We want a small racing quadcopter, flown through video goggles, for flying schools and race parks. They own whole fleets, crash them every day and do the repairs on their own bench, so whatever breaks has to be cheap and quick to change. Plan on 1,000 a year at a middle price: not a toy, but not a showpiece either. They should be able to swap any damaged corner in 20 minutes with hex keys and a soldering iron, without disturbing the other three.

It flies on 4-inch propellers with a 5 mm bore. The customers already have four-cell 14.8 V packs of up to 80 g with XT60 plugs, and their own straps. Their spare motors have M2 threads on a 9 or 12 mm circle, so those must fit too. The camera is a 19 mm wide analogue one with M2 threads in its sides, video goes out on 5.8 GHz, and the pilot sets the view by hand anywhere from level to 40 degrees up. Leave a free 20 x 20 mm pattern for one more M3-mounted board.

Without the pack I want it under 200 g, and with an 80 g pack it needs thrust of at least six times its take-off weight. The pack has to stay supported in turns and bumps of 10 g. A 50 N knock on the end of a corner shouldn't break anything structural. With propellers on and the pack out, it must fit a carry-case slot 280 x 240 x 70 mm. Expect grass, dust and damp ground, but no flying in rain.

# The design

**What the brief asks of the structure**

With an 80 g pack and a craft of 203 g by my sum, take-off weight is 0.283 x 9.81 = 2.8 N. Six times that is 17 N, or 4.2 N a rotor. I design for 5 N a rotor and check the mounts at 6 N. The pack at 10 g presses with 8 N. The hardest case is the 50 N knock at a motor, because it works on the full length of an arm.

**Where the four rotors go**

A propeller sweeps 101.7 mm. I put the motors 142 mm apart across and 106 mm apart along, so the swept outline is 244 x 208 mm and front and rear discs pass 4.3 mm apart. The discs clear the narrow body by about 5 mm.

A square layout of 138 mm pitch would also fit the case slot. It stretches the distance from arm bolt to motor from 64 to 73 mm, and the moment of every knock grows with it. A square with the present 177 mm diagonal has a 125 mm pitch. Its discs would come within 12 mm of the centreline and cut into the nose and tail.

The pack lies on top, since underneath it would take every landing. The camera sits in the nose and the boards at the tail, where they balance each other. The centre keeps the free 20 x 20 pattern.

**A corner held by one bolt**

A one-piece frame is lighter in screws, but one broken arm scraps it and the electronics must be stripped out. I use four separate arms, 4 mm thick, clamped between two 2 mm plates. Two bolts an arm would stop it from swinging, at the price of four more bolts. Instead each arm has one M3 shoulder bolt, and its root bears on its neighbours and on a central key with 0.05 mm of play. The key is 3.5 mm thick, so the plates clamp the arms and never the key.

The bolts come up through cone washers into broaching nuts in the upper plate. One arm outline, turned over, serves both diagonals, so a single spare arm covers all four corners.

**The frame sheet**

At the plates' edge an arm is about 10.8 x 4 mm and 59 mm from the motor. A 50 N knock gives 50 x 59 / (10.8 x 16 / 6) = 102 MPa; flight at 5 N gives 10 MPa. Across the bolt hole 7.2 mm of width is left, and if the plates took no share there, the knock would give 50 x 64 / (7.2 x 16 / 6) = 167 MPa. Phenolic laminate breaks at roughly 100 to 150 MPa. That would be ample in flight and leave no margin in a crash. All flat frame pieces are therefore carbon-fibre epoxy twill, 600 MPa.

Stiffness points the same way. With about 21 g at its end, a carbon arm rings near 210 Hz and a phenolic one near 80 Hz. Carbon conducts, so the two tail boards stand clear of it, and the receiver and the arm strips are glued on; the insulating tape that belongs under them isn't in the model yet.

All flat frame pieces are routed. At this volume that needs no tooling, and it asks only for inside corners that a small cutter can reach.

**Motors**

Each rotor is driven directly by an outrunner with a 15 x 7 mm stator. A geared motor would add teeth to break. At 2800 rpm/V the motor gives 3.4 mN m an ampere. The propeller takes about 0.05 N m at 26,000 rpm for 5 N, which is 15 A; the steady rating of 0.027 N m is 8 A. Hover needs 26,000 x sqrt(0.7 / 5) = 9,700 rpm.

The base and bell are turned and milled from aluminium 7075. The ring that carries the magnets' flux is steel. Two 3 x 6 x 2.5 bearings are bonded into the base. The ground shaft slides through them, so no press force passes through the balls. A screw head under the lower bearing takes the thrust, and a curved washer above the upper one takes up 0.2 mm of end play. Removing that one screw frees the rotor.

The slots in the arm and in the skid under it accept M2 motors on both the 9 and the 12 mm circle; with round holes for the larger circle, the skid would have to be left off under a smaller motor. The recesses for the screw heads open into a round well at the skid's centre, since a wall between them and the eye would be only 0.25 mm thick.

**Propellers and soft parts**

Propellers, bumper and skids are moulded in PA6, and the tail mount in TPU. A thousand craft a year pay for small moulds. Blades keep an edge of 0.65 mm so that the mould fills; a thinner edge would cut drag. The skids shield the motor screw heads, which end flush with their soles.

**Camera and cage**

Two 1.5 mm side plates stand between lower and top plate, with tabs in slots. They are 26.05 mm tall against 26 mm standoffs, so the top plate pinches them. The camera turns on two M2 side screws, which also clamp it. A servo would add mass and a crash part for a setting made by hand on the ground. The range is 15 degrees down to 45 up.

**Power and wiring**

Full throttle draws 4 x 15 = 60 A, or about 890 W at 14.8 V. That is the XT60's whole rating, so it is for bursts only. Two 14 AWG leads run from the XT60 to the lower tail board, the speed controller, and are tied to the tail mount so that a tug does not reach the solder. The flight controller stands above it on rubber grommets. The gap between the boards is 4.2 mm, for a 2.9 mm harness socket.

Each arm carries a flat conductor strip. Motor leads end at its outer pads and the board's wires at its inner ones, so a corner is parted at three solder joints. Camera, transmitter, receiver, antenna, bearings, wound stators and magnets are bought.

**Assembly and service**

1. Bolts stand up through their washers and the lower plate and locate the arms; the key drops between the roots and the upper plate is drawn down.
2. Motors, skids and strips follow, then the speed controller, soldered from above while it lies open.
3. The flight controller, receiver, bumper, standoffs, tail mount and camera cage go on.
4. The top plate closes it with six screws; pad and propellers come last.

To change a corner, slacken three arm bolts, take out the fourth, unsolder three wires and slide the arm outwards. The top plate stays on.

**Check against the brief**

- Case slot 280 x 240 x 70: met, at 244 x 208 x 57 mm, the height being to the antenna.
- Under 200 g: missed by my sum. The pieces come to 185 g and the wires to 8 g (0.16 m at 27 g/m and 0.8 m at 4.5 g/m), which makes 193 g as drawn. Larger bearings and the extra board's screws add about 10 g: 203 g in all. That is with standoff screws of aluminium, which save 12 x 0.29 = 3.5 g over steel, and with a camera of 6 g, since one of 9 g would add 3 g. The battery pad stays 2 mm thick, to hold the pack off the 1.4 mm screw heads. Motor shafts and motor screws, which are worked out again with the bearings, must lose more than 203 + 3.5 - 200 = 6.5 g, as the standoff screws must be steel after all, and whatever the new clamp and the boards' copper and chips add, since the boards are counted bare; then to be weighed.
- Six times take-off weight: 20 / 2.8 = 7.1 by estimate, in bursts at 15 A; to be tested. At the steady 8 A it is only about 7.1 x 27 / 50 = 3.8.
- 8 N from the pack: met for a pack that presses down. Upwards and sideways only the customer's strap holds it, which is to be tested. The top plate sees about 24 MPa and sags about 0.3 mm; in phenolic it would sag about 2 mm.
- 50 N knock: missed. The carbon arm has a factor of 600 / 167 = 3.6 before the notch at its bolt hole is counted, but the motor bearings do not stand it: 50 N at propeller height puts 50 x 15 / 6.1 = 123 N on the upper one, above the roughly 75 N that such a bearing stands. Both bearings must be larger, since the lower one takes 123 - 50 = 73 N and has no margin either, and base, shaft and stator have to be worked out again around them. That notch, and the plates, bolt and nut that the arm pries on, have yet to be worked out with the new clamp.
- Camera from level to 40 degrees: range met; whether the screws hold it in a crash is to be tested.
- XT60, 5.8 GHz video, 19 mm camera, 12 mm motor circle and 5 mm bore: met.
- 9 mm motor circle: met, with the skid on. The M2 x 8 screws reach 8 - 4 - 1.2 = 2.8 mm into the motor; one with shallower threads needs shorter screws.
- Free board pattern: missed. The holes are there, but the front motors' wires cross the front pair and must be laid aside, and the screws go in from below with the upper plate off. The four screws must be fitted when the craft is built, at a few grams more, and a way for the wires has to be worked out that passes outside them and still clears the arm nuts and standoffs.
- Corner swap in 20 minutes: to be tested. The other three arms stay in place but not undisturbed, since their bolts are slackened and need fresh thread locker. That part is missed: the clamp has to be worked out again so that each arm comes free with its own bolt alone. Moving a propeller across also takes an 8 mm spanner, so spare corners are sold ready-built, with motor, strip, skid and propeller on, one kind for each diagonal.
- Grass, dust and damp: to be tested. The motors are open, and only their bearings are shielded. The boards have no coating in the model and need one against damp.
- Middle price and cheap repairs: not costed; craft and spare corners have to be, at 1,000 craft a year.

Weak spots still open, to be settled before release:

- The bearings are bonded in, so a dented one costs a motor base and the stator bonded to it. The new seats must let a bearing be changed alone.
- The bell's press seat is only 2.2 mm long; its grip in a knock has to be worked out.
- The aluminium standoff screws have soft sockets, which a worn key rounds out, and they corrode against damp carbon where their anodising is worn. They must become stainless steel, with the 3.5 g saved on motor shafts and motor screws.
- The receiver's antenna stands between carbon plates, which shade it, so the radio's range needs a flight test.
- Tilted well up, the camera's rim stands about 1.4 mm ahead of the bumper, which must reach further forward.
- The craft stands on its arm bolt heads, which will wear. The new clamp must keep them off the ground.
- The carbon arm's 210 Hz equals 12,600 rpm, inside the flying range. The bells are balanced to G6.3 with putty; a limit for the propellers' balance has yet to be worked out, and the arms' shaking tested.
- The speed controller's heat needs a flight test.
- With an 80 g pack the craft is over 250 g. Where that limit applies, pack and strap together must stay under 250 - 200 = 50 g, even once the craft is down to 200 g. The buyer has to be asked whether it does.

To the buyer: the model that follows still has the old bearings, arm clamp and wire paths, motor shafts and motor screws not yet lightened, aluminium standoff screws and too short a bumper, and no insulating tape, board coating or screws for your extra board. All of these must be put right before it is released, and the ready-built spare corners must be there by then.

design.py (build123d, millimetres) builds the pieces and their assembly, and ends with product, the parts list, where each made piece names the folder of its shop programs. Its other words: bodies: what moves as one, the first standing still; joins: how the copies of a body hold; joints: a tree, each at 0 in the pose drawn; holds_by: the pair that keeps a setting, or hand, or load; flexible: thin and springy; cables: drawn only; order: each copy with the way it comes from, and how far; show: about six seconds of the product at work; in_place: wound, tied or threaded where it sits; carries: the load of its use; yearly: how many are made in a year; spec: the ratings, loads, sizes and flows of such a product; drives: what moves each axis; tools: tool points with their payload; balances: it walks, flies, swims or balances; tolerances: datums, sizes and fits that matter, by piece. Part 1 of 2:

FILE: design.py
"""4-inch FPV quadcopter: a carbon frame with four clamped arms, 1507 outrunners, a tilting camera and a board stack at the tail."""
import math

from build123d import *


# ---------------------------------------------------------------- frame: nose toward -y, left side toward +x
# Plates, arms and key are ordered in this sheet, and in no weaker one (55 GPa, 600 MPa: an arm rings at 210 Hz and breaks at 300 N).
FRAME_SHEET = "carbon-fibre epoxy laminate, T700, twill faces"
MAIN_T, ARM_T, KEY_T, TOP_T, SIDE_T, PAD_T = 2, 4, 3.5, 1.5, 1.5, 2
LONG_POST, SHORT_POST, POST_AF = 26, 20, 4.5
POST_THREAD, POST_CORE, POST_TAPPED, POST_HOLE = 2.5, 2.05, 7.5, 2.7
Z_LOWER = 4                                  # the craft stands on its four bolt heads
Z_ARM = Z_LOWER + MAIN_T
Z_UPPER = Z_ARM + ARM_T
Z_DECK = Z_UPPER + MAIN_T
Z_TOP = Z_ARM + LONG_POST
Z_PAD = Z_TOP + TOP_T

MOTOR_X, MOTOR_Y = 71, 53
BOLT_X, BOLT_Y = 18, 16.5
POST_X, NOSE_Y, CAGE_Y, TAIL_Y = 11, -55, -25, 53
CORNERS = [(1, -1), (-1, -1), (-1, 1), (1, 1)]          # front left, front right, rear right, rear left
SPIN = [-1, 1, -1, 1]                                   # 1: anticlockwise from above
BLADE_ANGLE = [91, 93, 27, 30]
ARM_ANGLE = math.degrees(math.atan2(MOTOR_Y - BOLT_Y, MOTOR_X - BOLT_X))
ARM_REACH = math.hypot(MOTOR_X - BOLT_X, MOTOR_Y - BOLT_Y)
BOLTS = [(sx * BOLT_X, sy * BOLT_Y) for sx, sy in CORNERS]
NOSE_POSTS, CAGE_POSTS, TAIL_POSTS = ([(POST_X, y), (-POST_X, y)] for y in (NOSE_Y, CAGE_Y, TAIL_Y))

# Outlines are corners (x, y, radius) of the left half, from nose to tail.
LOWER_OUTLINE = [(0, -60, 45), (13.8, -57.6, 2.5), (13.8, -31, 25), (18, -22.3, 4), (25.5, -17, 5), (14.5, 0, 18), (25, 17.5, 5), (17, 23.5, 5), (0, 10.5, 5)]
LOWER_WINDOWS = [[(0, -53.5, 3), (5.3, -50.3, 1.5), (0, -37, 1)], [(6.5, -21.5, 1), (6.5, -17, 1), (0, -14, 2)]]
LOWER_SIDE_WINDOW = [(8, -48, 0.8), (8, -34, 1), (2, -34, 1)]
UPPER_OUTLINE = [(0, -12.5, 6), (13, -20.8, 6), (21.5, -22, 4), (23.8, -14.5, 4), (15.3, 0, 22), (24.3, 17.5, 5), (14, 28, 16), (14, 56, 3), (7, 56, 3), (0, 50, 6)]
UPPER_WINDOWS = [[(0, 14, 1), (5, 19.5, 1.5), (0, 31, 1)], [(0, 33, 1), (6, 40, 1.5), (0, 47, 1)]]
TOP_OUTLINE = [(7.9, -44, 6.4), (7.9, -58, 3), (14, -58, 3), (14, -26, 15), (18.6, -16, 5), (14.6, -1.5, 38), (19.4, 14, 6), (13.7, 24, 15), (13.7, 48.5, 8), (15, 54.5, 3), (3, 61.3, 3)]
TOP_WINDOWS = [[(6.8, -40.5, 1), (0, -28.3, 1)], [(0, 50.6, 2), (7.3, 56.3, 0.8), (6, 57.8, 0.8), (3, 55.6, 1)]]
DIAMOND = [(0, 13, 1), (4.8, 18.5, 1.5), (1.2, 30, 1)]                    # these four go through plate and pad
VENTS = [[(3.7, -6, 0.8), (3.7, -21.3, 0.8), (10.8, -17, 0.8)],
         [(9.6, -9.3, 0.8), (9.9, 6, 14), (13.3, 13.5, 1.5), (10.2, 18.3, 1.2), (3.9, 7.3, 5), (3.9, 0, 5)],
         [(9.3, 28, 0.8), (9.3, 48, 0.8), (4.3, 42.5, 3), (4.3, 36.5, 3)]]
PAD_OUTLINE = [(0, -26.3, 3), (14, -20.3, 2), (18.2, -15.5, 3), (14.4, -1.5, 38), (19.1, 14, 5), (14.3, 21.8, 3), (9, 22.5, 1.5), (9.6, 26.5, 1.5), (13.5, 28.5, 2),
               (13.5, 49.5, 1.5), (8.5, 49.5, 2), (5.5, 54, 2), (0, 50, 3)]

# Arm: corners (along, across, radius) from the motor's axis, root first.
ARM_OUTLINE = [(-90, 5.6, 0), (-62, 5.6, 30), (-48, 4.5, 60), (-14.5, 4.4, 18), (-5, 9.2, 4), (0, 7.5, 5), (5, 8.4, 3.5), (12, 3.8, 3)]
ARM_TIP_HOLE_AT, ARM_TIP_HOLE = 8.6, 2.5
MOUNT_SMALL, MOUNT_CIRCLE, MOUNT_SLOT, SHAFT_RELIEF = 9, 12, 2.2, 5       # M2 motor mount, 9 and 12 mm patterns
KEY_LENGTH, KEY_SPAN, KEY_BAR, KEY_FILLET, ROOT_PLAY = 14, 10, 4, 1.5, 0.05    # key and arm roots
ROOT_HEEL = [(0, 0, 0), (10, 0, 0), (13, 9, 0), (0, 9, 0)]                # where front and rear roots meet

# Arm clamp: M3 x 11 shoulder bolt, cone washer, press nut
BOLT_HOLE, BOLT_SHOULDER, BOLT_SHOULDER_L, BOLT_L = 4, 3.95, 6.8, 11
CONE_D, CONE_TIP_D, CONE_H, CONE_FLOOR, CONE_BORE, CONE_HOLE = 10, 7.4, 3.5, 1, 5.7, 4.1
NUT_HOLE, NUT_D, NUT_H, NUT_SHANK_L = 4.2, 5.6, 1.5, 1.5                   # KF2-M3 broaching nut, made for laminates
NUT_SHANK = NUT_HOLE + 0.08                                               # its 4.7 knurl cuts its own grooves in the hole; the teeth are left off

# Board mounts, 20 x 20: M3 at the centre, M2 at the rear, countersunk from below
STACK_PITCH, STACK_Y = 20, 33.5
CENTRE_HOLE, CENTRE_SINK, STACK_HOLE, STACK_SINK = 3.2, 6, 2.2, 4.5
STACK_HOLES = [(sx * STACK_PITCH / 2, sy * STACK_PITCH / 2) for sx, sy in CORNERS]

# Camera cage: side plate corners are (y, height over the lower plate, radius)
CAMERA_W = 19                                                             # micro camera, M2 side threads
SIDE_X = CAMERA_W / 2 + SIDE_T / 2
SIDE_H = LONG_POST + 0.05                                                 # the top plate pinches the side plates before it seats on the standoffs
SIDE_OUTLINE = [(-52.2, 0, 0.5), (-44, 0, 0), (-41.3, 2.7, 1.5), (-37, 2.7, 1.5), (-34.7, 0, 0), (-27.7, 0, 0.5), (-27.7, 7.5, 1), (-31, 10.3, 1.5), (-31, 17, 1.5), (-27.7, 19.5, 1),
                (-27.7, SIDE_H, 0.5), (-34.7, SIDE_H, 0), (-37.5, 23, 1.5), (-40, 23, 1.5), (-43.5, SIDE_H, 0), (-52.2, SIDE_H, 0.5)]
TAB_Y, TAB_L, TAB_H, TAB_RELIEF = (-48, -31.2), 3.4, 1.4, 1.6
TAB_PLAY, SLOT_RELIEF = 0.05, 1.1                                         # the slots have square ends, with a relief at each corner
PIVOT_Y, PIVOT_H, TILT, TILT_LEAST, TILT_MOST = -45.7, 12.8, 12, -15, 45
SIDE_SLOT, SLOT_FRONT, UPPER_SLOT_REAR, UPPER_SLOT_H, UPPER_SLOT_SAG = 2.2, -47.5, -43.5, 18.1, 0.8
Z_PIVOT = Z_ARM + PIVOT_H
LENS_W, LENS_H, LENS_RISE, LENS_AHEAD, BEZEL_T, BEZEL_RIM, GLASS_T = 12.6, 23, 2.6, 14, 3, 1.1, 0.6

# Bumper and skids
BUMPER_TOP = [(0, -61.4, 45), (14.4, -58.9, 2), (14.4, -51.4, 2.5), (7.4, -51.4, 2), (4.5, -54.6, 3)]
BUMPER_SOLE = [(0, -61.1, 45), (14.2, -58.6, 2), (14.2, -51.6, 2.5), (7.6, -51.6, 2), (4.7, -54.8, 3)]
LIP_END, LIP_PLAY, LIP_DRAFT = -56.8, 0.2, 2
BUMPER_T, LIP_H, BUMPER_FLOOR, BUMPER_RECESS = 2.2, 1.6, 1, 5
SKID_TOP = [(-13.5, 3.5, 2), (-5, 8.5, 4), (5, 8.1, 3.5), (11.7, 3.2, 2.5)]
SKID_SOLE = [(-12, 2.6, 2), (-5.2, 7.5, 3), (5.2, 7.4, 3), (10.3, 2.4, 2)]
SKID_T, SKID_FLOOR, SKID_RECESS, SKID_HOLE, SKID_EYE, SKID_WELL = 3.2, 1.2, 4.1, 2.2, 4, 6.4      # the well joins the recesses round the eye

# Tail: a soft mount is stretched over the rear standoffs. It holds the antenna, and the battery leads are tied to its tab.
TAIL_H, SLEEVE_D, SLEEVE_BORE, TAIL_DRAFT = 9, 7.8, 4.4, 0.7
Z_TAIL = Z_TOP - TAIL_H
TAIL_OUTLINE = [(2.5, 60.5, 1), (9.5, 53.5, 0), (12.5, 54.5, 0), (4, 63.4, 2), (4, 67, 1)]
HORN_FOOT, HORN_TOP, HORN_H = [(3.6, 61.7, 1), (3.6, 66.7, 1)], [(3, 62.2, 1), (3, 66.4, 1)], 4.5
TIE_Y, TIE_W, TIE_T, TIE_TAB_T = 69, 2.5, 1, 2.5
TIE_TAB = [(3.6, 65, 0), (3.6, 70.6, 0.3), (5, 70.6, 0.5), (5, 72.6, 1)]
ANTENNA_Y, ANTENNA_Z, ANTENNA_RISE = 61, 29.2, 35                         # the stalk's foot, and its angle over the level
STALK_D, STALK_BORE, STALK_L, NECK_D, NECK_L, DOME_D, DOME_L = 3, 2.7, 24, 5, 3, 15, 12

# ---------------------------------------------------------------- motor 1507, 9 teeth and 12 poles: heights over the arm
BASE_D, BASE_T, SCALLOP_R, SCALLOP_AT = 16, 3, 3.2, 8.6
STEP_D, TUBE_D, TUBE_TOP, TUBE_BORE = 9, 7.57, 10.3, 5.2
BEARING_BORE, BEARING_D, BEARING_W, INNER_RING_D = 3, 6, 2.5, 3.9         # MR63ZZ
BALL_CIRCLE, BALL_D, BALL_PLAY = 4.4, 0.8, 0.01                           # the balls hold the inner ring by its groove; their row is one ring
LOW_BEARING, HIGH_BEARING = 1.7, TUBE_TOP - BEARING_W
STATOR_D, STATOR_BORE, STATOR_Z, STATOR_H, YOKE_D, TEETH, TOOTH_W, SHOE_T, SLOT_GAP = 15, 7.6, 4.3, 7, 9.4, 9, 1.5, 0.55, 1.1
COIL_FROM, COIL_TO, COIL_W, COIL_OVER = 4.8, 6.7, 3.2, 0.9
POLES, MAGNET_BORE, MAGNET_W, BOND = 12, 15.4, 3.4, 0.02
BEARING_SEAT = BEARING_D + BOND                                           # bonded, since a light press lets go in hot aluminium
SEAT_RELIEF_D, SEAT_RELIEF_W = 6.4, 0.6                                   # undercuts let each bearing lie flat on its shoulder
SHAFT_END = LOW_BEARING                                                   # the screw seats on the shaft; its head carries the thrust
# A curved washer takes up the end play and preloads the bearings with 2 to 5 N: its crown lies on the upper inner ring, its rim under the shaft's shoulder.
END_PLAY, WASHER_BORE, WASHER_D, WASHER_T, WASHER_FREE = 0.2, 3.1, 5, 0.12, 0.45
SHOULDER_BAND = 0.02                                                      # on the shaft's and the base's shoulders, which set the washer's room
SHOULDER_Z = TUBE_TOP + END_PLAY
RING_D, RING_BORE, RING_Z, RING_H = 19, 17.4, 4, 8.3
SPIGOT_Z, BELL_Z, RIM_TOP, CROWN_D, CROWN_Z, SEAT_D, SEAT_Z = STATOR_Z + STATOR_H, RING_Z + RING_H, 13.4, 11, 14.3, 10, 14.8
SPIGOT_D, BELL_ROOM_D, BELL_ROOF, HUB_D, HUB_Z, HUB_BORE = RING_BORE - 2 * BOND, 15.8, 12.7, 8.4, 11.6, 5.5
MAGNET_SLOT, COMB_Z = MAGNET_W + 0.05, SPIGOT_Z - 1.5                     # the spigot ends in a comb whose teeth space the magnets
VENT_COUNT, VENT_R, VENT_W, VENT_ARC = 6, 6.7, 2.2, 26
JOURNAL_PLAY = 0.01                                                       # ground h6 from this size, the journal slides through both MR63 bores
JOURNAL_D = BEARING_BORE - JOURNAL_PLAY
SHOULDER_D, COLLAR_D, COLLAR_Z, PRESS_D, PRESS_TOP = WASHER_D + 0.2, 6.8, 10.8, 5.53, 14.4
PROP_THREAD, PROP_PITCH, THREAD_END, SHAFT_TOP, HOLLOW_D, HOLLOW_L = 5, 0.8, 18, 28, 2.5, 8
SHAFT_TAPPED, SHAFT_DRILLED, M2_CORE, LEAD_IN = 4.8, 6, 1.6, 0.3

# Propeller, 4 inch, three blades, 5 mm bore. Stations: radius, chord, angle, sweep, height of mid chord, thickness
PROP_HUB_D, PROP_HUB_H, PROP_BORE, HUB_DRAFT, BLADES = 12.7, 6.4, 5.1, 0.6, 3
POCKET_R, POCKET_W, POCKET_ARC, POCKET_DEPTH = 4.45, 1.3, 70, 4.4         # cored from below
STATIONS = [(4.5, 6, 31, 0, 3.3, 2), (8, 7.8, 27, 0.3, 3.6, 1.7), (13, 10.6, 23, 0.6, 3.8, 1.4), (19, 12, 21, 1, 3.9, 1.2), (26, 11.4, 20, 1.4, 3.8, 1),
            (33, 10, 19.5, 1.6, 3.5, 0.9), (40, 8.2, 19, 1.5, 3.2, 0.8), (46, 5.9, 18.5, 0.8, 3, 0.75), (50.8, 3, 18, -0.6, 2.8, 0.75)]
EDGE_T, EDGE_ROUND, CAMBER = 0.65, 0.3, 0.04

# ---------------------------------------------------------------- boards
STRIP_L, STRIP_W, STRIP_T, STRIP_AT, STRIP_NIP = 36, 7, 0.8, -40, 1
STRIP_PITCH, STRIP_PAD_AT = 2.1, 13.8
BOARD_W, BOARD_T, BOARD_R, BOARD_HOLE = 29, 1.6, 2, 3
GROMMET_D, LONG_FLANGE, SHORT_FLANGE, STACK_NUT_H = 4.5, 2.4, 1.25, 1.6   # the long flanges meet between the boards
SQUEEZED = 0.88                                                           # the lock nuts squeeze all four flanges alike; 1.3 stays free over the harness socket
BOARD_RISE = BOARD_T + 2 * LONG_FLANGE * SQUEEZED
Z_ESC = Z_DECK + STACK_NUT_H + SHORT_FLANGE * SQUEEZED
Z_FC = Z_ESC + BOARD_RISE
TONGUE_W, TONGUE_END = 16, 27                                             # battery tongue of the speed controller, sheltered by top plate and tail mount
SUPPLY_X, SUPPLY_Y, SUPPLY_HOLE = 5.9, 19, 2.8                            # plated holes for the battery leads: plus at +x, minus at -x
CAP_Y, CAP_D, CAP_L, CAP_PITCH, CAP_HOLE = 19, 8, 11.5, 3.5, 0.8
LEAD_D = 3.5                                                              # 14 AWG, silicone
PLUG_Y, PLUG_Z, PLUG_PITCH, PLUG_W, PLUG_H, PLUG_L, PLUG_CUP = 64, 4.1, 7.2, 15.6, 8.1, 16, 4.2      # XT60 at the leads' free end
LOOP_Y, LOOP_R = 81, 3 * LEAD_D                                           # 57 of lead is free behind the tie; unplugged, it curls under the tail
VTX_W, VTX_L, VTX_H, VTX_Y, COAX_Y, COAX_D = 14, 15, 2.6, 0, 5, 1.1
RECEIVER_Y, BUZZER_X, BUZZER_Y = -27.3, -3.9, 11
PHASE_X, PHASE_PITCH, PHASE_HOLE = 13.25, 4.8, 1                          # twelve plated motor pads along the speed controller's edges
HARNESS_Y, USB_X, SOCKET_X, CAMERA_SOCKET_Y, RADIO_SOCKET_Y = -11.7, 12, -11.5, -3.9, 3.6      # sockets
WIRE_D = 1.5                                                              # 22 AWG, silicone
ON_FLOOR = (Align.CENTER, Align.CENTER, Align.MIN)


def rounded(corners):
    """A closed outline through corners (x, y, radius)."""
    turn = sum(a[0] * b[1] - b[0] * a[1] for a, b in zip(corners, corners[1:] + corners[:1]))
    with BuildSketch() as outline:
        Polygon(*[c[:2] for c in (corners if turn > 0 else corners[::-1])], align=None)
        for x, y, radius in corners:
            if radius:
                fillet(outline.vertices().sort_by_distance((x, y, 0))[0], radius)
    return outline.sketch


def other_side(corners):
    return [(-x, y, r) for x, y, r in corners]


def whole(half):
    return half + other_side([c for c in half[::-1] if c[0]])


def both_sides(half):
    return rounded(whole(half))


def along_arm(half):
    return rounded(half + [(u, -v, r) for u, v, r in half[::-1]])


def grown(outline, play):
    with BuildSketch() as wider:
        add(outline)
        offset(amount=play)
    return wider.sketch


def turned(profile):
    """The half section (radius, height) of a round piece."""
    return Plane.XZ * rounded([(r, z, 0) for r, z in profile])


def kidney(radius, arc, width, middle=0):
    with BuildSketch() as slot:
        SlotArc(Edge.make_circle(radius, start_angle=-arc / 2, end_angle=arc / 2), width)
    return Rot(0, 0, middle) * slot.sketch


def vents():
    return [both_sides(DIAMOND), *(rounded(side) for vent in VENTS for side in (vent, other_side(vent)))]


def tab_slots():
    with BuildSketch() as slots:
        with Locations(*[(sx * SIDE_X, y) for sx in (1, -1) for y in TAB_Y]):
            Rectangle(SIDE_T + TAB_PLAY, TAB_L + TAB_PLAY)
            with GridLocations(0, TAB_L + TAB_PLAY - SLOT_RELIEF, 1, 2):
                SlotCenterToCenter(SIDE_T + TAB_PLAY, SLOT_RELIEF)
    return slots.sketch


def key_outline():
    with BuildSketch() as key:
        SlotOverall(KEY_LENGTH, KEY_BAR, rotation=90)
        SlotOverall(KEY_SPAN + 2, KEY_BAR)
        fillet([v for v in key.vertices() if abs(abs(v.X) - KEY_BAR / 2) < 0.01 and abs(abs(v.Y) - KEY_BAR / 2) < 0.01], KEY_FILLET)
    return key.sketch


# ---------------------------------------------------------------- frame pieces
def make_lower_plate():
    with BuildPart() as plate:
        with BuildSketch():
            add(both_sides(LOWER_OUTLINE))
            add([both_sides(w) for w in LOWER_WINDOWS], mode=Mode.SUBTRACT)
            add([rounded(LOWER_SIDE_WINDOW), rounded(other_side(LOWER_SIDE_WINDOW)), tab_slots()], mode=Mode.SUBTRACT)
        extrude(amount=MAIN_T)
        with Locations(*BOLTS):
            Hole(BOLT_HOLE / 2)
        with Locations(*NOSE_POSTS, *CAGE_POSTS):
            Hole(POST_HOLE / 2)
    return plate.part


def make_upper_plate():
    with BuildPart() as plate:
        with BuildSketch():
            add(both_sides(UPPER_OUTLINE))
            add([both_sides(w) for w in UPPER_WINDOWS], mode=Mode.SUBTRACT)
        extrude(amount=MAIN_T)
        with Locations(*BOLTS):
            Hole(NUT_HOLE / 2)
        with Locations(*TAIL_POSTS):
            Hole(POST_HOLE / 2)
        for middle, hole, sink in ((0, CENTRE_HOLE, CENTRE_SINK), (STACK_Y, STACK_HOLE, STACK_SINK)):
            with Locations(*[Location((x, middle + y, 0), (180, 0, 0)) for x, y in STACK_HOLES]):
                CounterSinkHole(hole / 2, sink / 2, counter_sink_angle=90)
    return plate.part


def make_top_plate():
    with BuildPart() as plate:
        with BuildSketch():
            add(both_sides(TOP_OUTLINE))
            add([*vents(), *(both_sides(w) for w in TOP_WINDOWS), tab_slots()], mode=Mode.SUBTRACT)
        extrude(amount=TOP_T)
        with Locations(*NOSE_POSTS, *CAGE_POSTS, *TAIL_POSTS):
            Hole(POST_HOLE / 2)
    return plate.part


def make_battery_pad():
    with BuildPart() as pad:
        with BuildSketch():
            add(both_sides(PAD_OUTLINE))
            add(vents(), mode=Mode.SUBTRACT)
        extrude(amount=PAD_T)
    return pad.part


def make_arm():
    """Origin on the motor's axis. The same arm, turned over, serves on the other diagonal."""
    frame = Location((MOTOR_X, MOTOR_Y), ARM_ANGLE).inverse()
    half_play = ROOT_PLAY / 2
    with BuildPart() as arm:
        with BuildSketch() as outline:
            add(along_arm(ARM_OUTLINE))
            add(frame * rounded(ROOT_HEEL))
            fillet(outline.vertices().sort_by_distance((frame * Pos(*ROOT_HEEL[1][:2]) * Pos(2, 6)).position)[0], 2)
            add(frame * Pos(half_play, half_play) * rounded([(0, 0, 0), (100, 0, 0), (100, 100, 0), (0, 100, 0)]), mode=Mode.INTERSECT)
            add(frame * grown(key_outline(), ROOT_PLAY), mode=Mode.SUBTRACT)
            with PolarLocations((MOUNT_SMALL + MOUNT_CIRCLE) / 4, 4, 45):
                SlotCenterToCenter((MOUNT_CIRCLE - MOUNT_SMALL) / 2, MOUNT_SLOT, mode=Mode.SUBTRACT)
        extrude(amount=ARM_T)
        Hole(SHAFT_RELIEF / 2)
        with Locations((ARM_TIP_HOLE_AT, 0)):
            Hole(ARM_TIP_HOLE / 2)
        with Locations((-ARM_REACH, 0)):
            Hole(BOLT_HOLE / 2)
    return arm.part


def make_arm_key():
    with BuildPart() as key:
        extrude(key_outline(), amount=KEY_T)
    return key.part


def make_camera_plate():
    """Drawn flat: x is the craft's y, and y the height over the lower plate."""
    with BuildPart() as plate:
        with BuildSketch():
            add(rounded(SIDE_OUTLINE))
            with Locations(*[(y, LONG_POST / 2) for y in TAB_Y]):
                Rectangle(TAB_L, LONG_POST + 2 * TAB_H)
            # cutter reliefs beside the tabs
            with Locations(*[(y + side * (TAB_L + TAB_RELIEF) / 2, h) for y in TAB_Y for side in (1, -1) for h in (0, SIDE_H)]):
                Circle(TAB_RELIEF / 2, mode=Mode.SUBTRACT)
            SlotArc(Edge.make_three_point_arc((SLOT_FRONT, UPPER_SLOT_H), ((SLOT_FRONT + UPPER_SLOT_REAR) / 2, UPPER_SLOT_H - UPPER_SLOT_SAG), (UPPER_SLOT_REAR, UPPER_SLOT_H)),
                    SIDE_SLOT, mode=Mode.SUBTRACT)
            with Locations((SLOT_FRONT, PIVOT_H), (PIVOT_Y, PIVOT_H)):      # the lower slot has two seats for the pivot screw
                Circle(SIDE_SLOT / 2, mode=Mode.SUBTRACT)
        extrude(amount=SIDE_T)
    return plate.part


def standoff(length):
    with BuildPart() as post:
        with BuildSketch():
            RegularPolygon(POST_AF / 2, 6, major_radius=False)
        extrude(amount=length)
        Hole(POST_CORE / 2)
        with Locations(Pos(0, 0, length), Rot(180, 0, 0)):
            Hole(POST_THREAD / 2, POST_TAPPED)
    return post.part


def make_long_standoff():
    return standoff(LONG_POST)


def make_short_standoff():
    return standoff(SHORT_POST)


def make_cone_washer():
    """The wide face lies on z = 0, the cone above it."""
    with BuildPart() as washer:
        revolve(turned([(CONE_HOLE / 2, 0), (CONE_D / 2, 0), (CONE_D / 2, CONE_FLOOR), (CONE_TIP_D / 2, CONE_H), (CONE_BORE / 2, CONE_H), (CONE_BORE / 2, CONE_FLOOR), (CONE_HOLE / 2, CONE_FLOOR)]), Axis.Z)
    return washer.part


def make_bumper():
    """z = 0 is the face under the lower plate; the lip stands up in front of the plate's edge."""
    with BuildPart() as bumper:
        loft([both_sides(BUMPER_TOP), Pos(0, 0, -BUMPER_T) * both_sides(BUMPER_SOLE)], ruled=True)
        with BuildSketch():
            add(both_sides(BUMPER_TOP))
            add(grown(both_sides(LOWER_OUTLINE), LIP_PLAY), mode=Mode.SUBTRACT)
            with Locations((0, LIP_END)):
                Rectangle(40, 10, align=(Align.CENTER, Align.MIN), mode=Mode.SUBTRACT)
        extrude(amount=LIP_H, taper=LIP_DRAFT)
        with Locations(*[Location((x, y, -BUMPER_T), (180, 0, 0)) for x, y in NOSE_POSTS]):
            CounterBoreHole(POST_HOLE / 2, BUMPER_RECESS / 2, BUMPER_T - BUMPER_FLOOR)
    return bumper.part


def make_skid():
    """z = 0 is the face under the arm."""
    with BuildPart() as skid:
        loft([along_arm(SKID_TOP), Pos(0, 0, -SKID_T) * along_arm(SKID_SOLE)], ruled=True)
        for width, depth in ((SKID_RECESS, SKID_T - SKID_FLOOR), (SKID_HOLE, SKID_T)):      # slots for both motor circles, like the arm's
            with BuildSketch(Plane.XY.offset(-SKID_T)):
                with PolarLocations((MOUNT_SMALL + MOUNT_CIRCLE) / 4, 4, 45):
                    SlotCenterToCenter((MOUNT_CIRCLE - MOUNT_SMALL) / 2, width)
            extrude(amount=depth, mode=Mode.SUBTRACT)
        with Locations((0, 0, -SKID_T)):
            Cylinder(SKID_WELL / 2, SKID_T - SKID_FLOOR, align=ON_FLOOR, mode=Mode.SUBTRACT)
            Cone(SKID_EYE / 2 + 0.2, SKID_EYE / 2, SKID_T, align=ON_FLOOR, mode=Mode.SUBTRACT)
    return skid.part


def tail_mount_blank():
    """As moulded. z = 0 is the flat underside."""
    with BuildPart() as mount:
        with BuildSketch():
            add(both_sides(TAIL_OUTLINE))
            with Locations(*TAIL_POSTS):
                Circle(SLEEVE_D / 2)
        extrude(amount=TAIL_H, taper=TAIL_DRAFT)
        loft([Pos(0, 0, TAIL_H) * both_sides(HORN_FOOT), Pos(0, 0, TAIL_H + HORN_H) * both_sides(HORN_TOP)], ruled=True)
        extrude(both_sides(TIE_TAB), amount=TIE_TAB_T)
        with Locations(*TAIL_POSTS):
            Hole(SLEEVE_BORE / 2)
    return mount.part


def make_tail_mount():
    with BuildPart() as mount:
        add(tail_mount_blank())
        with Locations(Pos(0, 0, -Z_TAIL) * ANTENNA):
            Cylinder(STALK_BORE / 2, STALK_L, mode=Mode.SUBTRACT)
    return mount.part


# ---------------------------------------------------------------- motor pieces: z = 0 is the arm's top face
def make_motor_base():
    seat, bore, low_top = BEARING_SEAT / 2, TUBE_BORE / 2, LOW_BEARING + BEARING_W
    with BuildPart() as base:
        revolve(turned([(seat + LEAD_IN, 0), (BASE_D / 2, 0), (BASE_D / 2, BASE_T), (STEP_D / 2, BASE_T), (STEP_D / 2, STATOR_Z), (TUBE_D / 2, STATOR_Z),
                        (TUBE_D / 2, TUBE_TOP - 0.2), (TUBE_D / 2 - 0.2, TUBE_TOP), (seat + 0.2, TUBE_TOP), (seat, TUBE_TOP - 0.2), (seat, HIGH_BEARING), (bore, HIGH_BEARING),
                        (bore, low_top), (seat, low_top), (seat, LEAD_IN)]), Axis.Z)
        with Locations((0, 0, HIGH_BEARING), (0, 0, low_top - SEAT_RELIEF_W)):
            Cylinder(SEAT_RELIEF_D / 2, SEAT_RELIEF_W, align=ON_FLOOR, mode=Mode.SUBTRACT)
        with PolarLocations(SCALLOP_AT, 4):
            Hole(SCALLOP_R)
        with PolarLocations(MOUNT_CIRCLE / 2, 4, 45):
            Hole(2 / 2)                                 # M2
    return base.part


def make_bell():
    with BuildPart() as bell:
        revolve(turned([(HUB_BORE / 2 + LEAD_IN, HUB_Z), (HUB_D / 2, HUB_Z), (HUB_D / 2, BELL_ROOF), (BELL_ROOM_D / 2, BELL_ROOF), (BELL_ROOM_D / 2, COMB_Z), (SPIGOT_D / 2 - 0.2, COMB_Z),
                        (SPIGOT_D / 2, COMB_Z + 0.2), (SPIGOT_D / 2, BELL_Z), (RING_D / 2, BELL_Z), (RING_D / 2, RIM_TOP - 0.5), (RING_D / 2 - 0.5, RIM_TOP), (CROWN_D / 2, CROWN_Z),
                        (SEAT_D / 2, SEAT_Z), (HUB_BORE / 2, SEAT_Z), (HUB_BORE / 2, HUB_Z + LEAD_IN)]), Axis.Z)
        with BuildSketch(Plane.XY.offset(SPIGOT_Z)):
            with PolarLocations(BELL_ROOM_D / 2, POLES):
                Rectangle(2, MAGNET_SLOT)
        extrude(amount=COMB_Z - SPIGOT_Z, mode=Mode.SUBTRACT)
        for k in range(VENT_COUNT):
            extrude(kidney(VENT_R, VENT_ARC, VENT_W, k * 360 / VENT_COUNT), amount=SEAT_Z, mode=Mode.SUBTRACT)
    return bell.part


def make_flux_ring():
    with BuildPart() as ring:
        with BuildSketch(Plane.XY.offset(RING_Z)):
            Circle(RING_D / 2)
            Circle(RING_BORE / 2, mode=Mode.SUBTRACT)
        extrude(amount=RING_H)
    return ring.part


def make_motor_shaft():
    """Journal, collar, press seat for the bell, and the M5 end for a propeller with a 5 mm bore."""
    with BuildPart() as shaft:
        revolve(turned([(0, SHAFT_END), (JOURNAL_D / 2 - 0.15, SHAFT_END), (JOURNAL_D / 2, SHAFT_END + 0.15), (JOURNAL_D / 2, SHOULDER_Z), (SHOULDER_D / 2, SHOULDER_Z), (SHOULDER_D / 2, COLLAR_Z),
                        (COLLAR_D / 2, COLLAR_Z), (COLLAR_D / 2, HUB_Z), (PRESS_D / 2, HUB_Z), (PRESS_D / 2, PRESS_TOP - LEAD_IN), (PROP_THREAD / 2, PRESS_TOP + 0.2),
                        (PROP_THREAD / 2, SHAFT_TOP - 0.5), (PROP_THREAD / 2 - 0.5, SHAFT_TOP), (0, SHAFT_TOP)]), Axis.Z)
        with Locations((0, 0, SHAFT_TOP)):
            Hole(HOLLOW_D / 2, HOLLOW_L)
        with Locations(Location((0, 0, SHAFT_END), (180, 0, 0))):
            CounterBoreHole(M2_CORE / 2, 2 / 2, SHAFT_TAPPED, SHAFT_DRILLED)
    return shaft.part


def make_stator():
    with BuildPart() as stator:
        with BuildSketch(Plane.XY.offset(STATOR_Z)):
            Circle(STATOR_D / 2)
            Circle(STATOR_D / 2 - SHOE_T, mode=Mode.SUBTRACT)
            with PolarLocations(STATOR_D / 2, TEETH, 180 / TEETH):
                Rectangle(2, SLOT_GAP, mode=Mode.SUBTRACT)
            with PolarLocations((YOKE_D + STATOR_D - SHOE_T) / 4 - 0.1, TEETH):
                Rectangle((STATOR_D - SHOE_T - YOKE_D) / 2 + 0.2, TOOTH_W)
            Circle(YOKE_D / 2)
            Circle(STATOR_BORE / 2, mode=Mode.SUBTRACT)
        extrude(amount=STATOR_H)
    return stator.part


def make_winding():
    """Nine coils and the wires that link them under the stack."""
    with BuildPart() as winding:
        for k in range(TEETH):
            with BuildSketch(Plane.YZ.rotated((0, 0, k * 360 / TEETH)).offset(COIL_FROM)), Locations((0, STATOR_Z + STATOR_H / 2)):
                RectangleRounded(COIL_W, STATOR_H + 2 * COIL_OVER, 1.1)
                Rectangle(TOOTH_W, STATOR_H, mode=Mode.SUBTRACT)
            extrude(amount=COIL_TO - COIL_FROM)
        with BuildSketch(Plane.XY.offset(STATOR_Z - COIL_OVER + 0.1)):
            Circle(COIL_FROM + 1.2)
            Circle(COIL_FROM + 0.5, mode=Mode.SUBTRACT)
        extrude(amount=0.5)
    return winding.part


def make_magnet():
    with BuildPart() as magnet:
        with BuildSketch(Plane.XY.offset(STATOR_Z)):
            Circle(RING_BORE / 2 - BOND)
            Circle(MAGNET_BORE / 2, mode=Mode.SUBTRACT)
            Rectangle(RING_BORE, MAGNET_W, align=(Align.MIN, Align.CENTER), mode=Mode.INTERSECT)
        extrude(amount=STATOR_H)
    return magnet.part


def make_spring_washer():
    """Drawn at its free height, its crown on z = 0."""
    with BuildPart() as washer:
        with BuildSketch(Plane.XZ):
            with BuildLine():
                low, high = (ThreePointArc((-WASHER_D / 2, z), (0, z - WASHER_FREE + WASHER_T), (WASHER_D / 2, z)) for z in (WASHER_FREE - WASHER_T, WASHER_FREE))
                Line(low @ 0, high @ 0)
                Line(low @ 1, high @ 1)
            make_face()
        extrude(amount=WASHER_D, both=True)
        Cylinder(WASHER_D / 2 - 0.01, 4 * WASHER_FREE, mode=Mode.INTERSECT)
        Hole(WASHER_BORE / 2)
    return washer.part


def make_bearing_outer():
    shield, race = INNER_RING_D / 2 + 0.05, TUBE_BORE / 2
    with BuildPart() as ring:
        revolve(turned([(race, 0), (BEARING_D / 2, 0), (BEARING_D / 2, BEARING_W), (race, BEARING_W), (race, BEARING_W - 0.2), (shield, BEARING_W - 0.2), (shield, 0.2), (race, 0.2)]), Axis.Z)
        with Locations((0, 0, BEARING_W / 2)):
            Torus(BALL_CIRCLE / 2, BALL_D / 2)
    return ring.part


def make_bearing_inner():
    with BuildPart() as ring:
        Cylinder(INNER_RING_D / 2, BEARING_W, align=ON_FLOOR)
        Hole(BEARING_BORE / 2)
        with Locations((0, 0, BEARING_W / 2)):
            Torus(BALL_CIRCLE / 2, BALL_D / 2 + BALL_PLAY, mode=Mode.SUBTRACT)
    return ring.part


def mean_line(station, share, hand):
    """A point of the blade's mean line; share runs from 0 at the leading edge to 1 at the trailing edge."""
    radius, chord, angle, sweep, height, _ = station
    ahead, angle = (0.5 - share) * chord, math.radians(angle)
    return Vector(radius, hand * (sweep + ahead * math.cos(angle)), height + ahead * math.sin(angle) + 4 * CAMBER * chord * share * (1 - share))


def blade_section(station, hand):
    fullness = [(0, 0), (0.1, 0.65), (0.33, 1), (0.7, 0.85), (1, 0)]
    back, face = ([mean_line(station, share, hand) + Vector(0, 0, side * (EDGE_T + full * (station[5] - EDGE_T)) / 2) for share, full in fullness] for side in (1, -1))
    nose, tail = (mean_line(station, share, hand) + Vector(0, way * hand * EDGE_ROUND, 0) for share, way in ((0, 1), (1, -1)))
    return Face(Wire([Edge.make_spline(back), Edge.make_three_point_arc(back[-1], tail, face[-1]), Edge.make_spline(face[::-1]), Edge.make_three_point_arc(face[0], nose, back[0])]))


def propeller(hand):
    """hand 1 lifts when it turns anticlockwise from above, -1 clockwise."""
    blade = Solid.make_loft([blade_section(station, hand).outer_wire() for station in STATIONS])
    with BuildPart() as prop:
        Cone(PROP_HUB_D / 2, PROP_HUB_D / 2 - PROP_HUB_H * math.tan(math.radians(HUB_DRAFT)), PROP_HUB_H, align=ON_FLOOR, rotation=(0, 0, 60))
        with PolarLocations(0, BLADES):
            add(blade)
        Cone(PROP_BORE / 2 + 0.06, PROP_BORE / 2, PROP_HUB_H, align=ON_FLOOR, mode=Mode.SUBTRACT)
        for k in range(BLADES):
            loft([kidney(POCKET_R, POCKET_ARC, POCKET_W, k * 120 + 60), Pos(0, 0, POCKET_DEPTH) * kidney(POCKET_R, POCKET_ARC, POCKET_W - 0.15, k * 120 + 60)], mode=Mode.SUBTRACT)
    return prop.part


def make_propeller_cw():
    return propeller(-1)


def make_propeller_ccw():
    return propeller(1)


# ---------------------------------------------------------------- boards, bare
def make_wire_strip():
    with BuildPart() as strip:
        with BuildSketch() as outline:
            Rectangle(STRIP_L, STRIP_W)
            chamfer(outline.vertices(), STRIP_NIP)
        extrude(amount=STRIP_T)
    return strip.part


def stack_board(half):
    with BuildPart() as board:
        extrude(both_sides(half), amount=BOARD_T)
        with Locations(*STACK_HOLES):
            Hole(BOARD_HOLE / 2)
    return board.part


SQUARE_BOARD = [(BOARD_W / 2, -BOARD_W / 2, BOARD_R), (BOARD_W / 2, BOARD_W / 2, BOARD_R)]
ESC_BOARD = SQUARE_BOARD + [(TONGUE_W / 2, BOARD_W / 2, 1), (TONGUE_W / 2, TONGUE_END, BOARD_R)]
SUPPLY_PADS = [(sx * SUPPLY_X, SUPPLY_Y) for sx in (1, -1)]
CAP_HOLES = [(sx * CAP_PITCH / 2, CAP_Y) for sx in (1, -1)]


def phase_pad(sx, sy, k):
    """Where wire k of the motor in that corner is soldered: front and rear motors take turns along the edge."""
    return sx * PHASE_X, (k + sx * sy / 4) * PHASE_PITCH


def make_speed_controller():
    with BuildPart() as board:
        add(stack_board(ESC_BOARD))
        with Locations(*SUPPLY_PADS):
            Hole(SUPPLY_HOLE / 2)
        with Locations(*CAP_HOLES):
            Hole(CAP_HOLE / 2)
        with Locations(*[phase_pad(sx, sy, k) for sx, sy in CORNERS for k in (-1, 0, 1)]):
            Hole(PHASE_HOLE / 2)
    return board.part


def make_flight_controller():
    return stack_board(SQUARE_BOARD)


# ---------------------------------------------------------------- bought units
def make_camera():
    """Origin on the tilt axis, looking toward -y."""
    with BuildPart() as camera:
        with BuildSketch(Plane.XZ.offset(-7.5)):
            RectangleRounded(CAMERA_W - 2, 18.5, 2)
        extrude(amount=11.5)
        Cylinder(3.5, CAMERA_W, rotation=(0, 90, 0))
        with BuildSketch(Plane.XZ):
            with Locations((0, 0.15)):
                SlotOverall(17.8, LENS_W - 0.4, rotation=90)
        extrude(amount=LENS_AHEAD - BEZEL_T)
        with BuildSketch(Plane.XZ.offset(LENS_AHEAD - BEZEL_T)):
            with Locations((0, LENS_RISE)):
                SlotOverall(LENS_H, LENS_W, rotation=90)
        extrude(amount=BEZEL_T)
        fillet(camera.faces().sort_by(Axis.Y)[0].edges(), 0.4)
        extrude(window_outline(), amount=-GLASS_T - 0.2, mode=Mode.SUBTRACT)
        with Locations(Plane.XZ.offset(LENS_AHEAD - GLASS_T - 0.2)):
            Hole(4.5, 1)                                # the lens
        with Locations(*[Location((side * CAMERA_W / 2, 0, 0), (0, side * 90, 0)) for side in (1, -1)]):
            Hole(2 / 2, 3.5)                            # M2
    return camera.part


def window_outline():
    with BuildSketch(Plane.XZ.offset(LENS_AHEAD)) as outline:
        with Locations((0, LENS_RISE)):
            SlotOverall(LENS_H - 2 * BEZEL_RIM, LENS_W - 2 * BEZEL_RIM, rotation=90)
    return outline.sketch


def make_camera_window():
    with BuildPart() as window:
        extrude(Pos(0, 0.2, 0) * window_outline(), amount=-GLASS_T)
    return window.part


def make_video_transmitter():
    """A shielded module, with the antenna's U.FL plug snapped on."""
    with BuildPart() as unit:
        Box(VTX_W, VTX_L, 0.8, align=ON_FLOOR)
        with BuildSketch(Plane.XY.offset(0.8)):
            RectangleRounded(VTX_W - 1, VTX_L - 1, 0.8)
        extrude(amount=VTX_H - 0.8)
        fillet(unit.faces().sort_by(Axis.Z)[-1].edges(), 0.3)
        with Locations((0, COAX_Y, VTX_H)):
            Cylinder(1.2, 1.8, align=ON_FLOOR)
    return unit.part


def make_video_antenna():
    """Stalk, neck and dome along z."""
    with BuildPart() as antenna:
        revolve(turned([(0, 0), (STALK_D / 2 - 0.4, 0), (STALK_D / 2, 0.6), (STALK_D / 2, STALK_L), (NECK_D / 2, STALK_L + NECK_L), (0, STALK_L + NECK_L)]), Axis.Z)
        with Locations((0, 0, STALK_L + NECK_L)):
            Cylinder(DOME_D / 2, DOME_L, align=ON_FLOOR)
        fillet(antenna.edges().filter_by(GeomType.CIRCLE).group_by(SortBy.RADIUS)[-1], 2.5)
    return antenna.part


def make_receiver():
    """Board with a ceramic tower antenna"""
    with BuildPart() as receiver:
        Box(10, 10, 2.4, align=ON_FLOOR)
        with Locations((-2.5, 2.5, 2.4)):
            Box(3.2, 3.2, 4, align=ON_FLOOR)
    return receiver.part


def make_battery_plug():
    """XT60, male, its mouth toward +y and its solder cups toward -y. The flat side, +x, is plus."""
    pins = [(sx * PLUG_PITCH / 2, 0) for sx in (1, -1)]
    with BuildPart() as plug:
        with BuildSketch(Plane.XZ) as shell:
            Rectangle(PLUG_W, PLUG_H)
            chamfer(shell.vertices().group_by(Axis.X)[0], 2.6)
        extrude(amount=-PLUG_L)
        with BuildSketch(Plane.XZ.offset(-PLUG_L)):
            add(grown(shell.sketch_local, -0.8))
            with Locations(*pins):
                Circle(1.75, mode=Mode.SUBTRACT)
        extrude(amount=PLUG_L / 2, mode=Mode.SUBTRACT)
        with BuildSketch(Plane.XZ):
            with Locations(*pins):
                Circle(PLUG_CUP / 2)
        extrude(amount=PLUG_CUP)
    return plug.part


def make_cable_tie():
    """Drawn tight round the mount's tab and the two leads under it. z = 0 is the tab's underside"""
    half = TIE_TAB[0][0]
    loop = both_sides([(half, -LEAD_D, LEAD_D / 2), (half, TIE_TAB_T, 0)])
    with BuildPart() as tie:
        with BuildSketch(Plane.XZ):
            add(grown(loop, TIE_T))
            add(loop, mode=Mode.SUBTRACT)
        extrude(amount=TIE_W / 2, both=True)
        with Locations((0, 0.5, TIE_TAB_T + TIE_T / 2)):
            Box(4.5, TIE_W + 1.2, 3.2, align=ON_FLOOR)
    return tie.part


def make_capacitor():
    """Stands on the tongue, bedded in silicone, its leads through the board"""
    with BuildPart() as capacitor:
        Cylinder(CAP_D / 2, CAP_L, align=ON_FLOOR)
        fillet(capacitor.edges().filter_by(GeomType.CIRCLE), 0.5)
        with Locations(*[(x, 0, -BOARD_T - 0.6) for x, _ in CAP_HOLES]):
            Cylinder(0.3, BOARD_T + 0.6, align=ON_FLOOR)
    return capacitor.part

def make_buzzer():
    """Surface mounted, its sound hole on top"""
    with BuildPart() as buzzer:
        Box(5, 5, 2, align=ON_FLOOR)
        with Locations((0, 0, 2)):
            Hole(0.5, 0.6)
    return buzzer.part


def socket(ways, depth, height):
    """JST SH, 1 mm pitch, standing on the board."""
    with BuildPart() as housing:
        Box(ways + 2, depth, height, align=ON_FLOOR)
    return housing.part


def make_harness_socket():
    """Side entry, with its keyed plug in it, toward -y."""
    with BuildPart() as pair:
        add(socket(8, 4.25, 2.9))
        with Locations((0, -2.5, 0.4)):
            Box(9, 2, 2.1, align=ON_FLOOR)
    return pair.part


def upright_socket(ways):
    """Top entry, with its keyed plug in it."""
    with BuildPart() as pair:
        add(socket(ways, 2.9, 4.25))
        Box(ways + 1, 2.1, 5.6, align=ON_FLOOR)
    return pair.part


def make_camera_socket():
    return upright_socket(3)


def make_radio_socket():
    return upright_socket(4)


def make_usb_socket():
    """USB micro-B, its mouth toward +x."""
    with BuildPart() as shell:
        with BuildSketch(Plane.YZ.offset(-2.5)):
            add(both_sides([(2.9, 0, 0.3), (3.75, 0.9, 0.3), (3.75, 2.45, 0.5)]))
        extrude(amount=5)
        with BuildSketch(Plane.YZ.offset(2.5)):
            add(both_sides([(2.75, 0.3, 0), (3.45, 1, 0), (3.45, 2.15, 0)]))
            with Locations((0, 1.55)):
                Rectangle(5, 0.6, mode=Mode.SUBTRACT)
        extrude(amount=-3.5, mode=Mode.SUBTRACT)
    return shell.part


def make_grommet():
    """z = 0 is the board's face under the short flange."""
    rim, neck, top = GROMMET_D / 2, BOARD_HOLE / 2, BOARD_T + LONG_FLANGE
    with BuildPart() as grommet:
        revolve(turned([(1, -SHORT_FLANGE), (rim, -SHORT_FLANGE), (rim, 0), (neck, 0), (neck, BOARD_T), (rim, BOARD_T), (rim, top), (1, top)]), Axis.Z)
    return grommet.part


# ---------------------------------------------------------------- standard parts
def screw(head, d, length, key, top, socket):
    """head: its half section from the shank outward and back to the axis."""
    with BuildPart() as part:
        revolve(turned([(0, -length), (d * 0.38, -length), (d / 2, -length + d * 0.12), *head]), Axis.Z)
        with BuildSketch(Plane.XY.offset(top)):
            RegularPolygon(key / 2, 6, major_radius=False)
        extrude(amount=-socket, mode=Mode.SUBTRACT)
    return part.part


def button_screw(d, length, head_d, head_h, key):
    with BuildPart() as part:
        add(screw([(d / 2, 0), (head_d / 2, 0), (head_d / 2, head_h), (0, head_h)], d, length, key, head_h, head_h * 0.75))
        fillet(part.faces().sort_by(Axis.Z)[-1].outer_wire().edges(), head_h * 0.85)
    return part.part


def make_standoff_screw():
    return button_screw(2.5, 8, 4.7, 1.4, 1.5)


def make_small_screw():
    return button_screw(2, 4, 3.8, 1.1, 1.3)


def make_motor_screw():
    return screw([(1, 0), (1.9, 0), (1.9, 1.8), (1.75, 2), (0, 2)], 2, 8, 1.5, 2, 1.1)


def make_stack_screw():
    return screw([(1, -1.25), (2.25, 0), (0, 0)], 2, 16, 1.3, 0, 0.9)


def make_arm_bolt():
    return screw([(1.5, -BOLT_SHOULDER_L), (BOLT_SHOULDER / 2 - 0.3, -BOLT_SHOULDER_L), (BOLT_SHOULDER / 2, 0.3 - BOLT_SHOULDER_L), (BOLT_SHOULDER / 2, 0), (2.75, 0), (2.75, 2.7), (2.5, 3), (0, 3)], 3, BOLT_L, 2.5, 3, 1.8)


def make_press_nut():
    with BuildPart() as nut:
        revolve(turned([(1.5, -NUT_SHANK_L), (NUT_SHANK / 2 - 0.2, -NUT_SHANK_L), (NUT_SHANK / 2, 0.2 - NUT_SHANK_L), (NUT_SHANK / 2, 0), (NUT_D / 2, 0), (NUT_D / 2, NUT_H - 0.2),
                        (NUT_D / 2 - 0.2, NUT_H), (1.5, NUT_H)]), Axis.Z)
    return nut.part


def hex_nut(d, flats, height, collar=0):
    corner = flats / math.sqrt(3)
    with BuildPart() as nut:
        with BuildSketch():
            RegularPolygon(flats / 2, 6, major_radius=False)
        extrude(amount=height)
        revolve(turned([(0, 0), (flats / 2 - 0.05, 0), (corner + 0.05, d / 10), (corner + 0.05, height - d / 10), (flats / 2 - 0.05, height), (0, height)]), Axis.Z, mode=Mode.INTERSECT)
        if collar:
            with Locations((0, 0, height)):
                Cylinder(flats * 0.47, collar, align=ON_FLOOR)
            fillet(nut.faces().sort_by(Axis.Z)[-1].edges(), collar / 2)
        Hole(d / 2)
    return nut.part


def make_propeller_nut():
    return hex_nut(5, 8, 3.2, 1.8)


def make_stack_nut():
    return hex_nut(2, 4, STACK_NUT_H)


def make_lock_nut():
    return hex_nut(2, 4, 1.6, 0.6)


# ---------------------------------------------------------------- places
MOTORS = [Location((sx * MOTOR_X, sy * MOTOR_Y, Z_UPPER), math.degrees(math.atan2(sy * (MOTOR_Y - BOLT_Y), sx * (MOTOR_X - BOLT_X)))) for sx, sy in CORNERS]
ROTORS = [Location((sx * MOTOR_X, sy * MOTOR_Y, Z_UPPER), angle) for (sx, sy), angle in zip(CORNERS, BLADE_ANGLE)]
OVER = Rot(180, 0, 0)
ARMS = [m * (Pos(0, 0, -ARM_T) if sx == sy else OVER) for m, (sx, sy) in zip(MOTORS, CORNERS)]
MOUNTS = [Rot(0, 0, 45 + 90 * k) * Pos(MOUNT_CIRCLE / 2, 0, -ARM_T - SKID_FLOOR) * OVER for k in range(4)]
CAMERA = Location((0, PIVOT_Y, Z_PIVOT), (-TILT, 0, 0))
ESC, FC = Pos(0, STACK_Y, Z_ESC), Pos(0, STACK_Y, Z_FC)
VTX = FC * Pos(0, VTX_Y, BOARD_T)
ANTENNA = Location((0, ANTENNA_Y, ANTENNA_Z), (ANTENNA_RISE - 90, 0, 0))
PLUG = Pos(0, PLUG_Y, PLUG_Z) * OVER
STACK = [(x, STACK_Y + y) for x, y in STACK_HOLES]

if __name__ == "__main__":
    arm, skid, strip, side_plate = make_arm(), make_skid(), make_wire_strip(), make_camera_plate()
    long_post, short_post, cone, bolt, press_nut = make_long_standoff(), make_short_standoff(), make_cone_washer(), make_arm_bolt(), make_press_nut()
    base, stator, winding, outer, inner = make_motor_base(), make_stator(), make_winding(), make_bearing_outer(), make_bearing_inner()
    bell, ring, magnet, shaft, washer = make_bell(), make_flux_ring(), make_magnet(), make_motor_shaft(), make_spring_washer()
    prop_cw, prop_ccw, prop_nut = make_propeller_cw(), make_propeller_ccw(), make_propeller_nut()
    post_screw, small_screw, motor_screw, stack_screw = make_standoff_screw(), make_small_screw(), make_motor_screw(), make_stack_screw()
    stack_nut, lock_nut, grommet = make_stack_nut(), make_lock_nut(), make_grommet()
    harness_socket = make_harness_socket()
    assembly = Compound(children=[
        Pos(0, 0, Z_LOWER) * make_lower_plate(),  # Lower plate-1
        Pos(0, 0, Z_UPPER) * make_upper_plate(),  # Upper plate-1
        Pos(0, 0, Z_ARM) * make_arm_key(),  # Arm key-1
        *[place * arm for place in ARMS],  # Arm
        *[Pos(x, y, Z_LOWER) * OVER * cone for x, y in BOLTS],  # Cone washer
        *[Pos(x, y, Z_LOWER - CONE_FLOOR) * OVER * bolt for x, y in BOLTS],  # Arm bolt
        *[Pos(x, y, Z_DECK) * press_nut for x, y in BOLTS],  # Press nut
        *[Location((x, y, Z_ARM), 30) * long_post for x, y in NOSE_POSTS + CAGE_POSTS],  # Long standoff
        *[Location((x, y, Z_DECK), 30) * short_post for x, y in TAIL_POSTS],  # Short standoff
        Pos(0, 0, Z_LOWER) * make_bumper(),  # Bumper-1
        *[Pos(x, y, z) * OVER * post_screw for posts, z in ((NOSE_POSTS, Z_LOWER - BUMPER_FLOOR), (CAGE_POSTS, Z_LOWER), (TAIL_POSTS, Z_UPPER)) for x, y in posts],  # Standoff screw
        *[Pos(x, y, Z_PAD) * post_screw for x, y in NOSE_POSTS + CAGE_POSTS + TAIL_POSTS],  # Standoff screw
        *[Pos(sx * SIDE_X - SIDE_T / 2, 0, Z_ARM) * Plane.YZ.location * side_plate for sx in (1, -1)],  # Camera plate
        CAMERA * make_camera(),  # Camera-1
        CAMERA * make_camera_window(),  # Camera window-1
        *[CAMERA * Location((sx * (CAMERA_W / 2 + SIDE_T), 0, 0), (0, sx * 90, 0)) * small_screw for sx in (1, -1)],  # Camera screw
        Pos(0, 0, Z_TOP) * make_top_plate(),  # Top plate-1
        Pos(0, 0, Z_PAD) * make_battery_pad(),  # Battery pad-1
        *[m * Pos(0, 0, -ARM_T) * skid for m in MOTORS],  # Skid
        *[m * mount * motor_screw for m in MOTORS for mount in MOUNTS],  # Motor screw
        *[m * Pos(STRIP_AT, 0, 0) * strip for m in MOTORS],  # Wire strip
        *[m * base for m in MOTORS],  # Motor base
        *[m * stator for m in MOTORS],  # Stator
        *[m * winding for m in MOTORS],  # Winding
        *[m * Pos(0, 0, z) * outer for m in MOTORS for z in (LOW_BEARING, HIGH_BEARING)],  # Bearing outer ring
        *[r * Pos(0, 0, z) * inner for r in ROTORS for z in (LOW_BEARING, HIGH_BEARING)],  # Bearing inner ring
        *[r * shaft for r in ROTORS],  # Motor shaft
        *[r * Pos(0, 0, TUBE_TOP - (WASHER_FREE - END_PLAY) / 2) * washer for r in ROTORS],  # Spring washer
        *[r * Pos(0, 0, SHAFT_END) * OVER * small_screw for r in ROTORS],  # Shaft screw
        *[r * bell for r in ROTORS],  # Bell
        *[r * ring for r in ROTORS],  # Flux ring
        *[r * Rot(0, 0, k * 360 / POLES) * magnet for r in ROTORS for k in range(POLES)],  # Magnet
        *[r * Pos(0, 0, SEAT_Z) * prop_cw for r, spin in zip(ROTORS, SPIN) if spin < 0],  # Propeller CW
        *[r * Pos(0, 0, SEAT_Z) * prop_ccw for r, spin in zip(ROTORS, SPIN) if spin > 0],  # Propeller CCW
        *[r * Pos(0, 0, SEAT_Z + PROP_HUB_H) * prop_nut for r in ROTORS],  # Propeller nut
        *[Pos(x, y, Z_UPPER) * OVER * stack_screw for x, y in STACK],  # Stack screw
        *[Pos(x, y, Z_DECK) * stack_nut for x, y in STACK],  # Stack nut
        *[Pos(x, y, 0) * face * grommet for face in (Pos(0, 0, Z_ESC), Pos(0, 0, Z_FC + BOARD_T) * OVER) for x, y in STACK],  # Grommet
        *[Pos(x, y, Z_FC + BOARD_T + SHORT_FLANGE * SQUEEZED) * lock_nut for x, y in STACK],  # Lock nut
        ESC * make_speed_controller(),  # Speed controller-1
        ESC * Pos(0, CAP_Y, BOARD_T) * make_capacitor(),  # Capacitor-1
        PLUG * make_battery_plug(),  # Battery plug-1
        Pos(0, 0, Z_TAIL) * make_tail_mount(),  # Tail mount-1
        Pos(0, TIE_Y, Z_TAIL) * make_cable_tie(),  # Cable tie-1
        FC * make_flight_controller(),  # Flight controller-1
        *[board * Pos(0, HARNESS_Y, BOARD_T) * harness_socket for board in (ESC, FC)],  # Harness socket
        FC * Location((SOCKET_X, CAMERA_SOCKET_Y, BOARD_T), 90) * make_camera_socket(),  # Camera socket-1
        FC * Location((SOCKET_X, RADIO_SOCKET_Y, BOARD_T), 90) * make_radio_socket(),  # Radio socket-1
        FC * Pos(USB_X, 0, BOARD_T) * make_usb_socket(),  # USB socket-1
        FC * Pos(BUZZER_X, BUZZER_Y, BOARD_T) * make_buzzer(),  # Buzzer-1
        VTX * make_video_transmitter(),  # Video transmitter-1
        ANTENNA * make_video_antenna(),  # Video antenna-1
        Pos(0, RECEIVER_Y, Z_ARM) * make_receiver(),  # Receiver-1
    ])


# ---------------------------------------------------------------- wiring
def at(place, x=0, y=0, z=0):
    return [round(v, 2) for v in (place * Pos(x, y, z)).position]


def toward(place, x, y, z):
    return [round(v, 3) for v in ((place * Pos(x, y, z)).position - place.position).normalized()]


def motor_lead(motor, k):
    """From the winding, out between two feet of the base, to the strip's outer pad."""
    return [["frame", at(motor, -6.1, k * 1.6, 2.5), toward(motor, -1, 0, -0.25)], ["frame", at(motor, -14, k * 1.7, WIRE_D / 2 + 0.3), toward(motor, -1, 0, 0)],
            ["frame", at(motor, STRIP_AT + STRIP_L / 2, k * STRIP_PITCH, STRIP_T + WIRE_D / 2 + 0.05), toward(motor, -1, 0, 0)],
            ["frame", at(motor, STRIP_AT + STRIP_PAD_AT, k * STRIP_PITCH, STRIP_T + WIRE_D / 2), toward(motor, -1, 0, 0)]]


# The way of a front motor's middle wire on the left side, as points and headings
FRONT_WAY = [((17, 20, 19), (-0.1, -1, -0.1)), ((14.4, 12.5, 16), (-0.4, -1, -0.4)), ((10.5, 0, 12.9), (-0.1, -1, -0.05)), ((10.9, -14, 12.8), (0.15, -1, 0)),
             ((13.8, -20.6, 12.8), (1, -1, 0)), ((19.5, -22.7, 12.8), (1, -0.1, -0.05))]
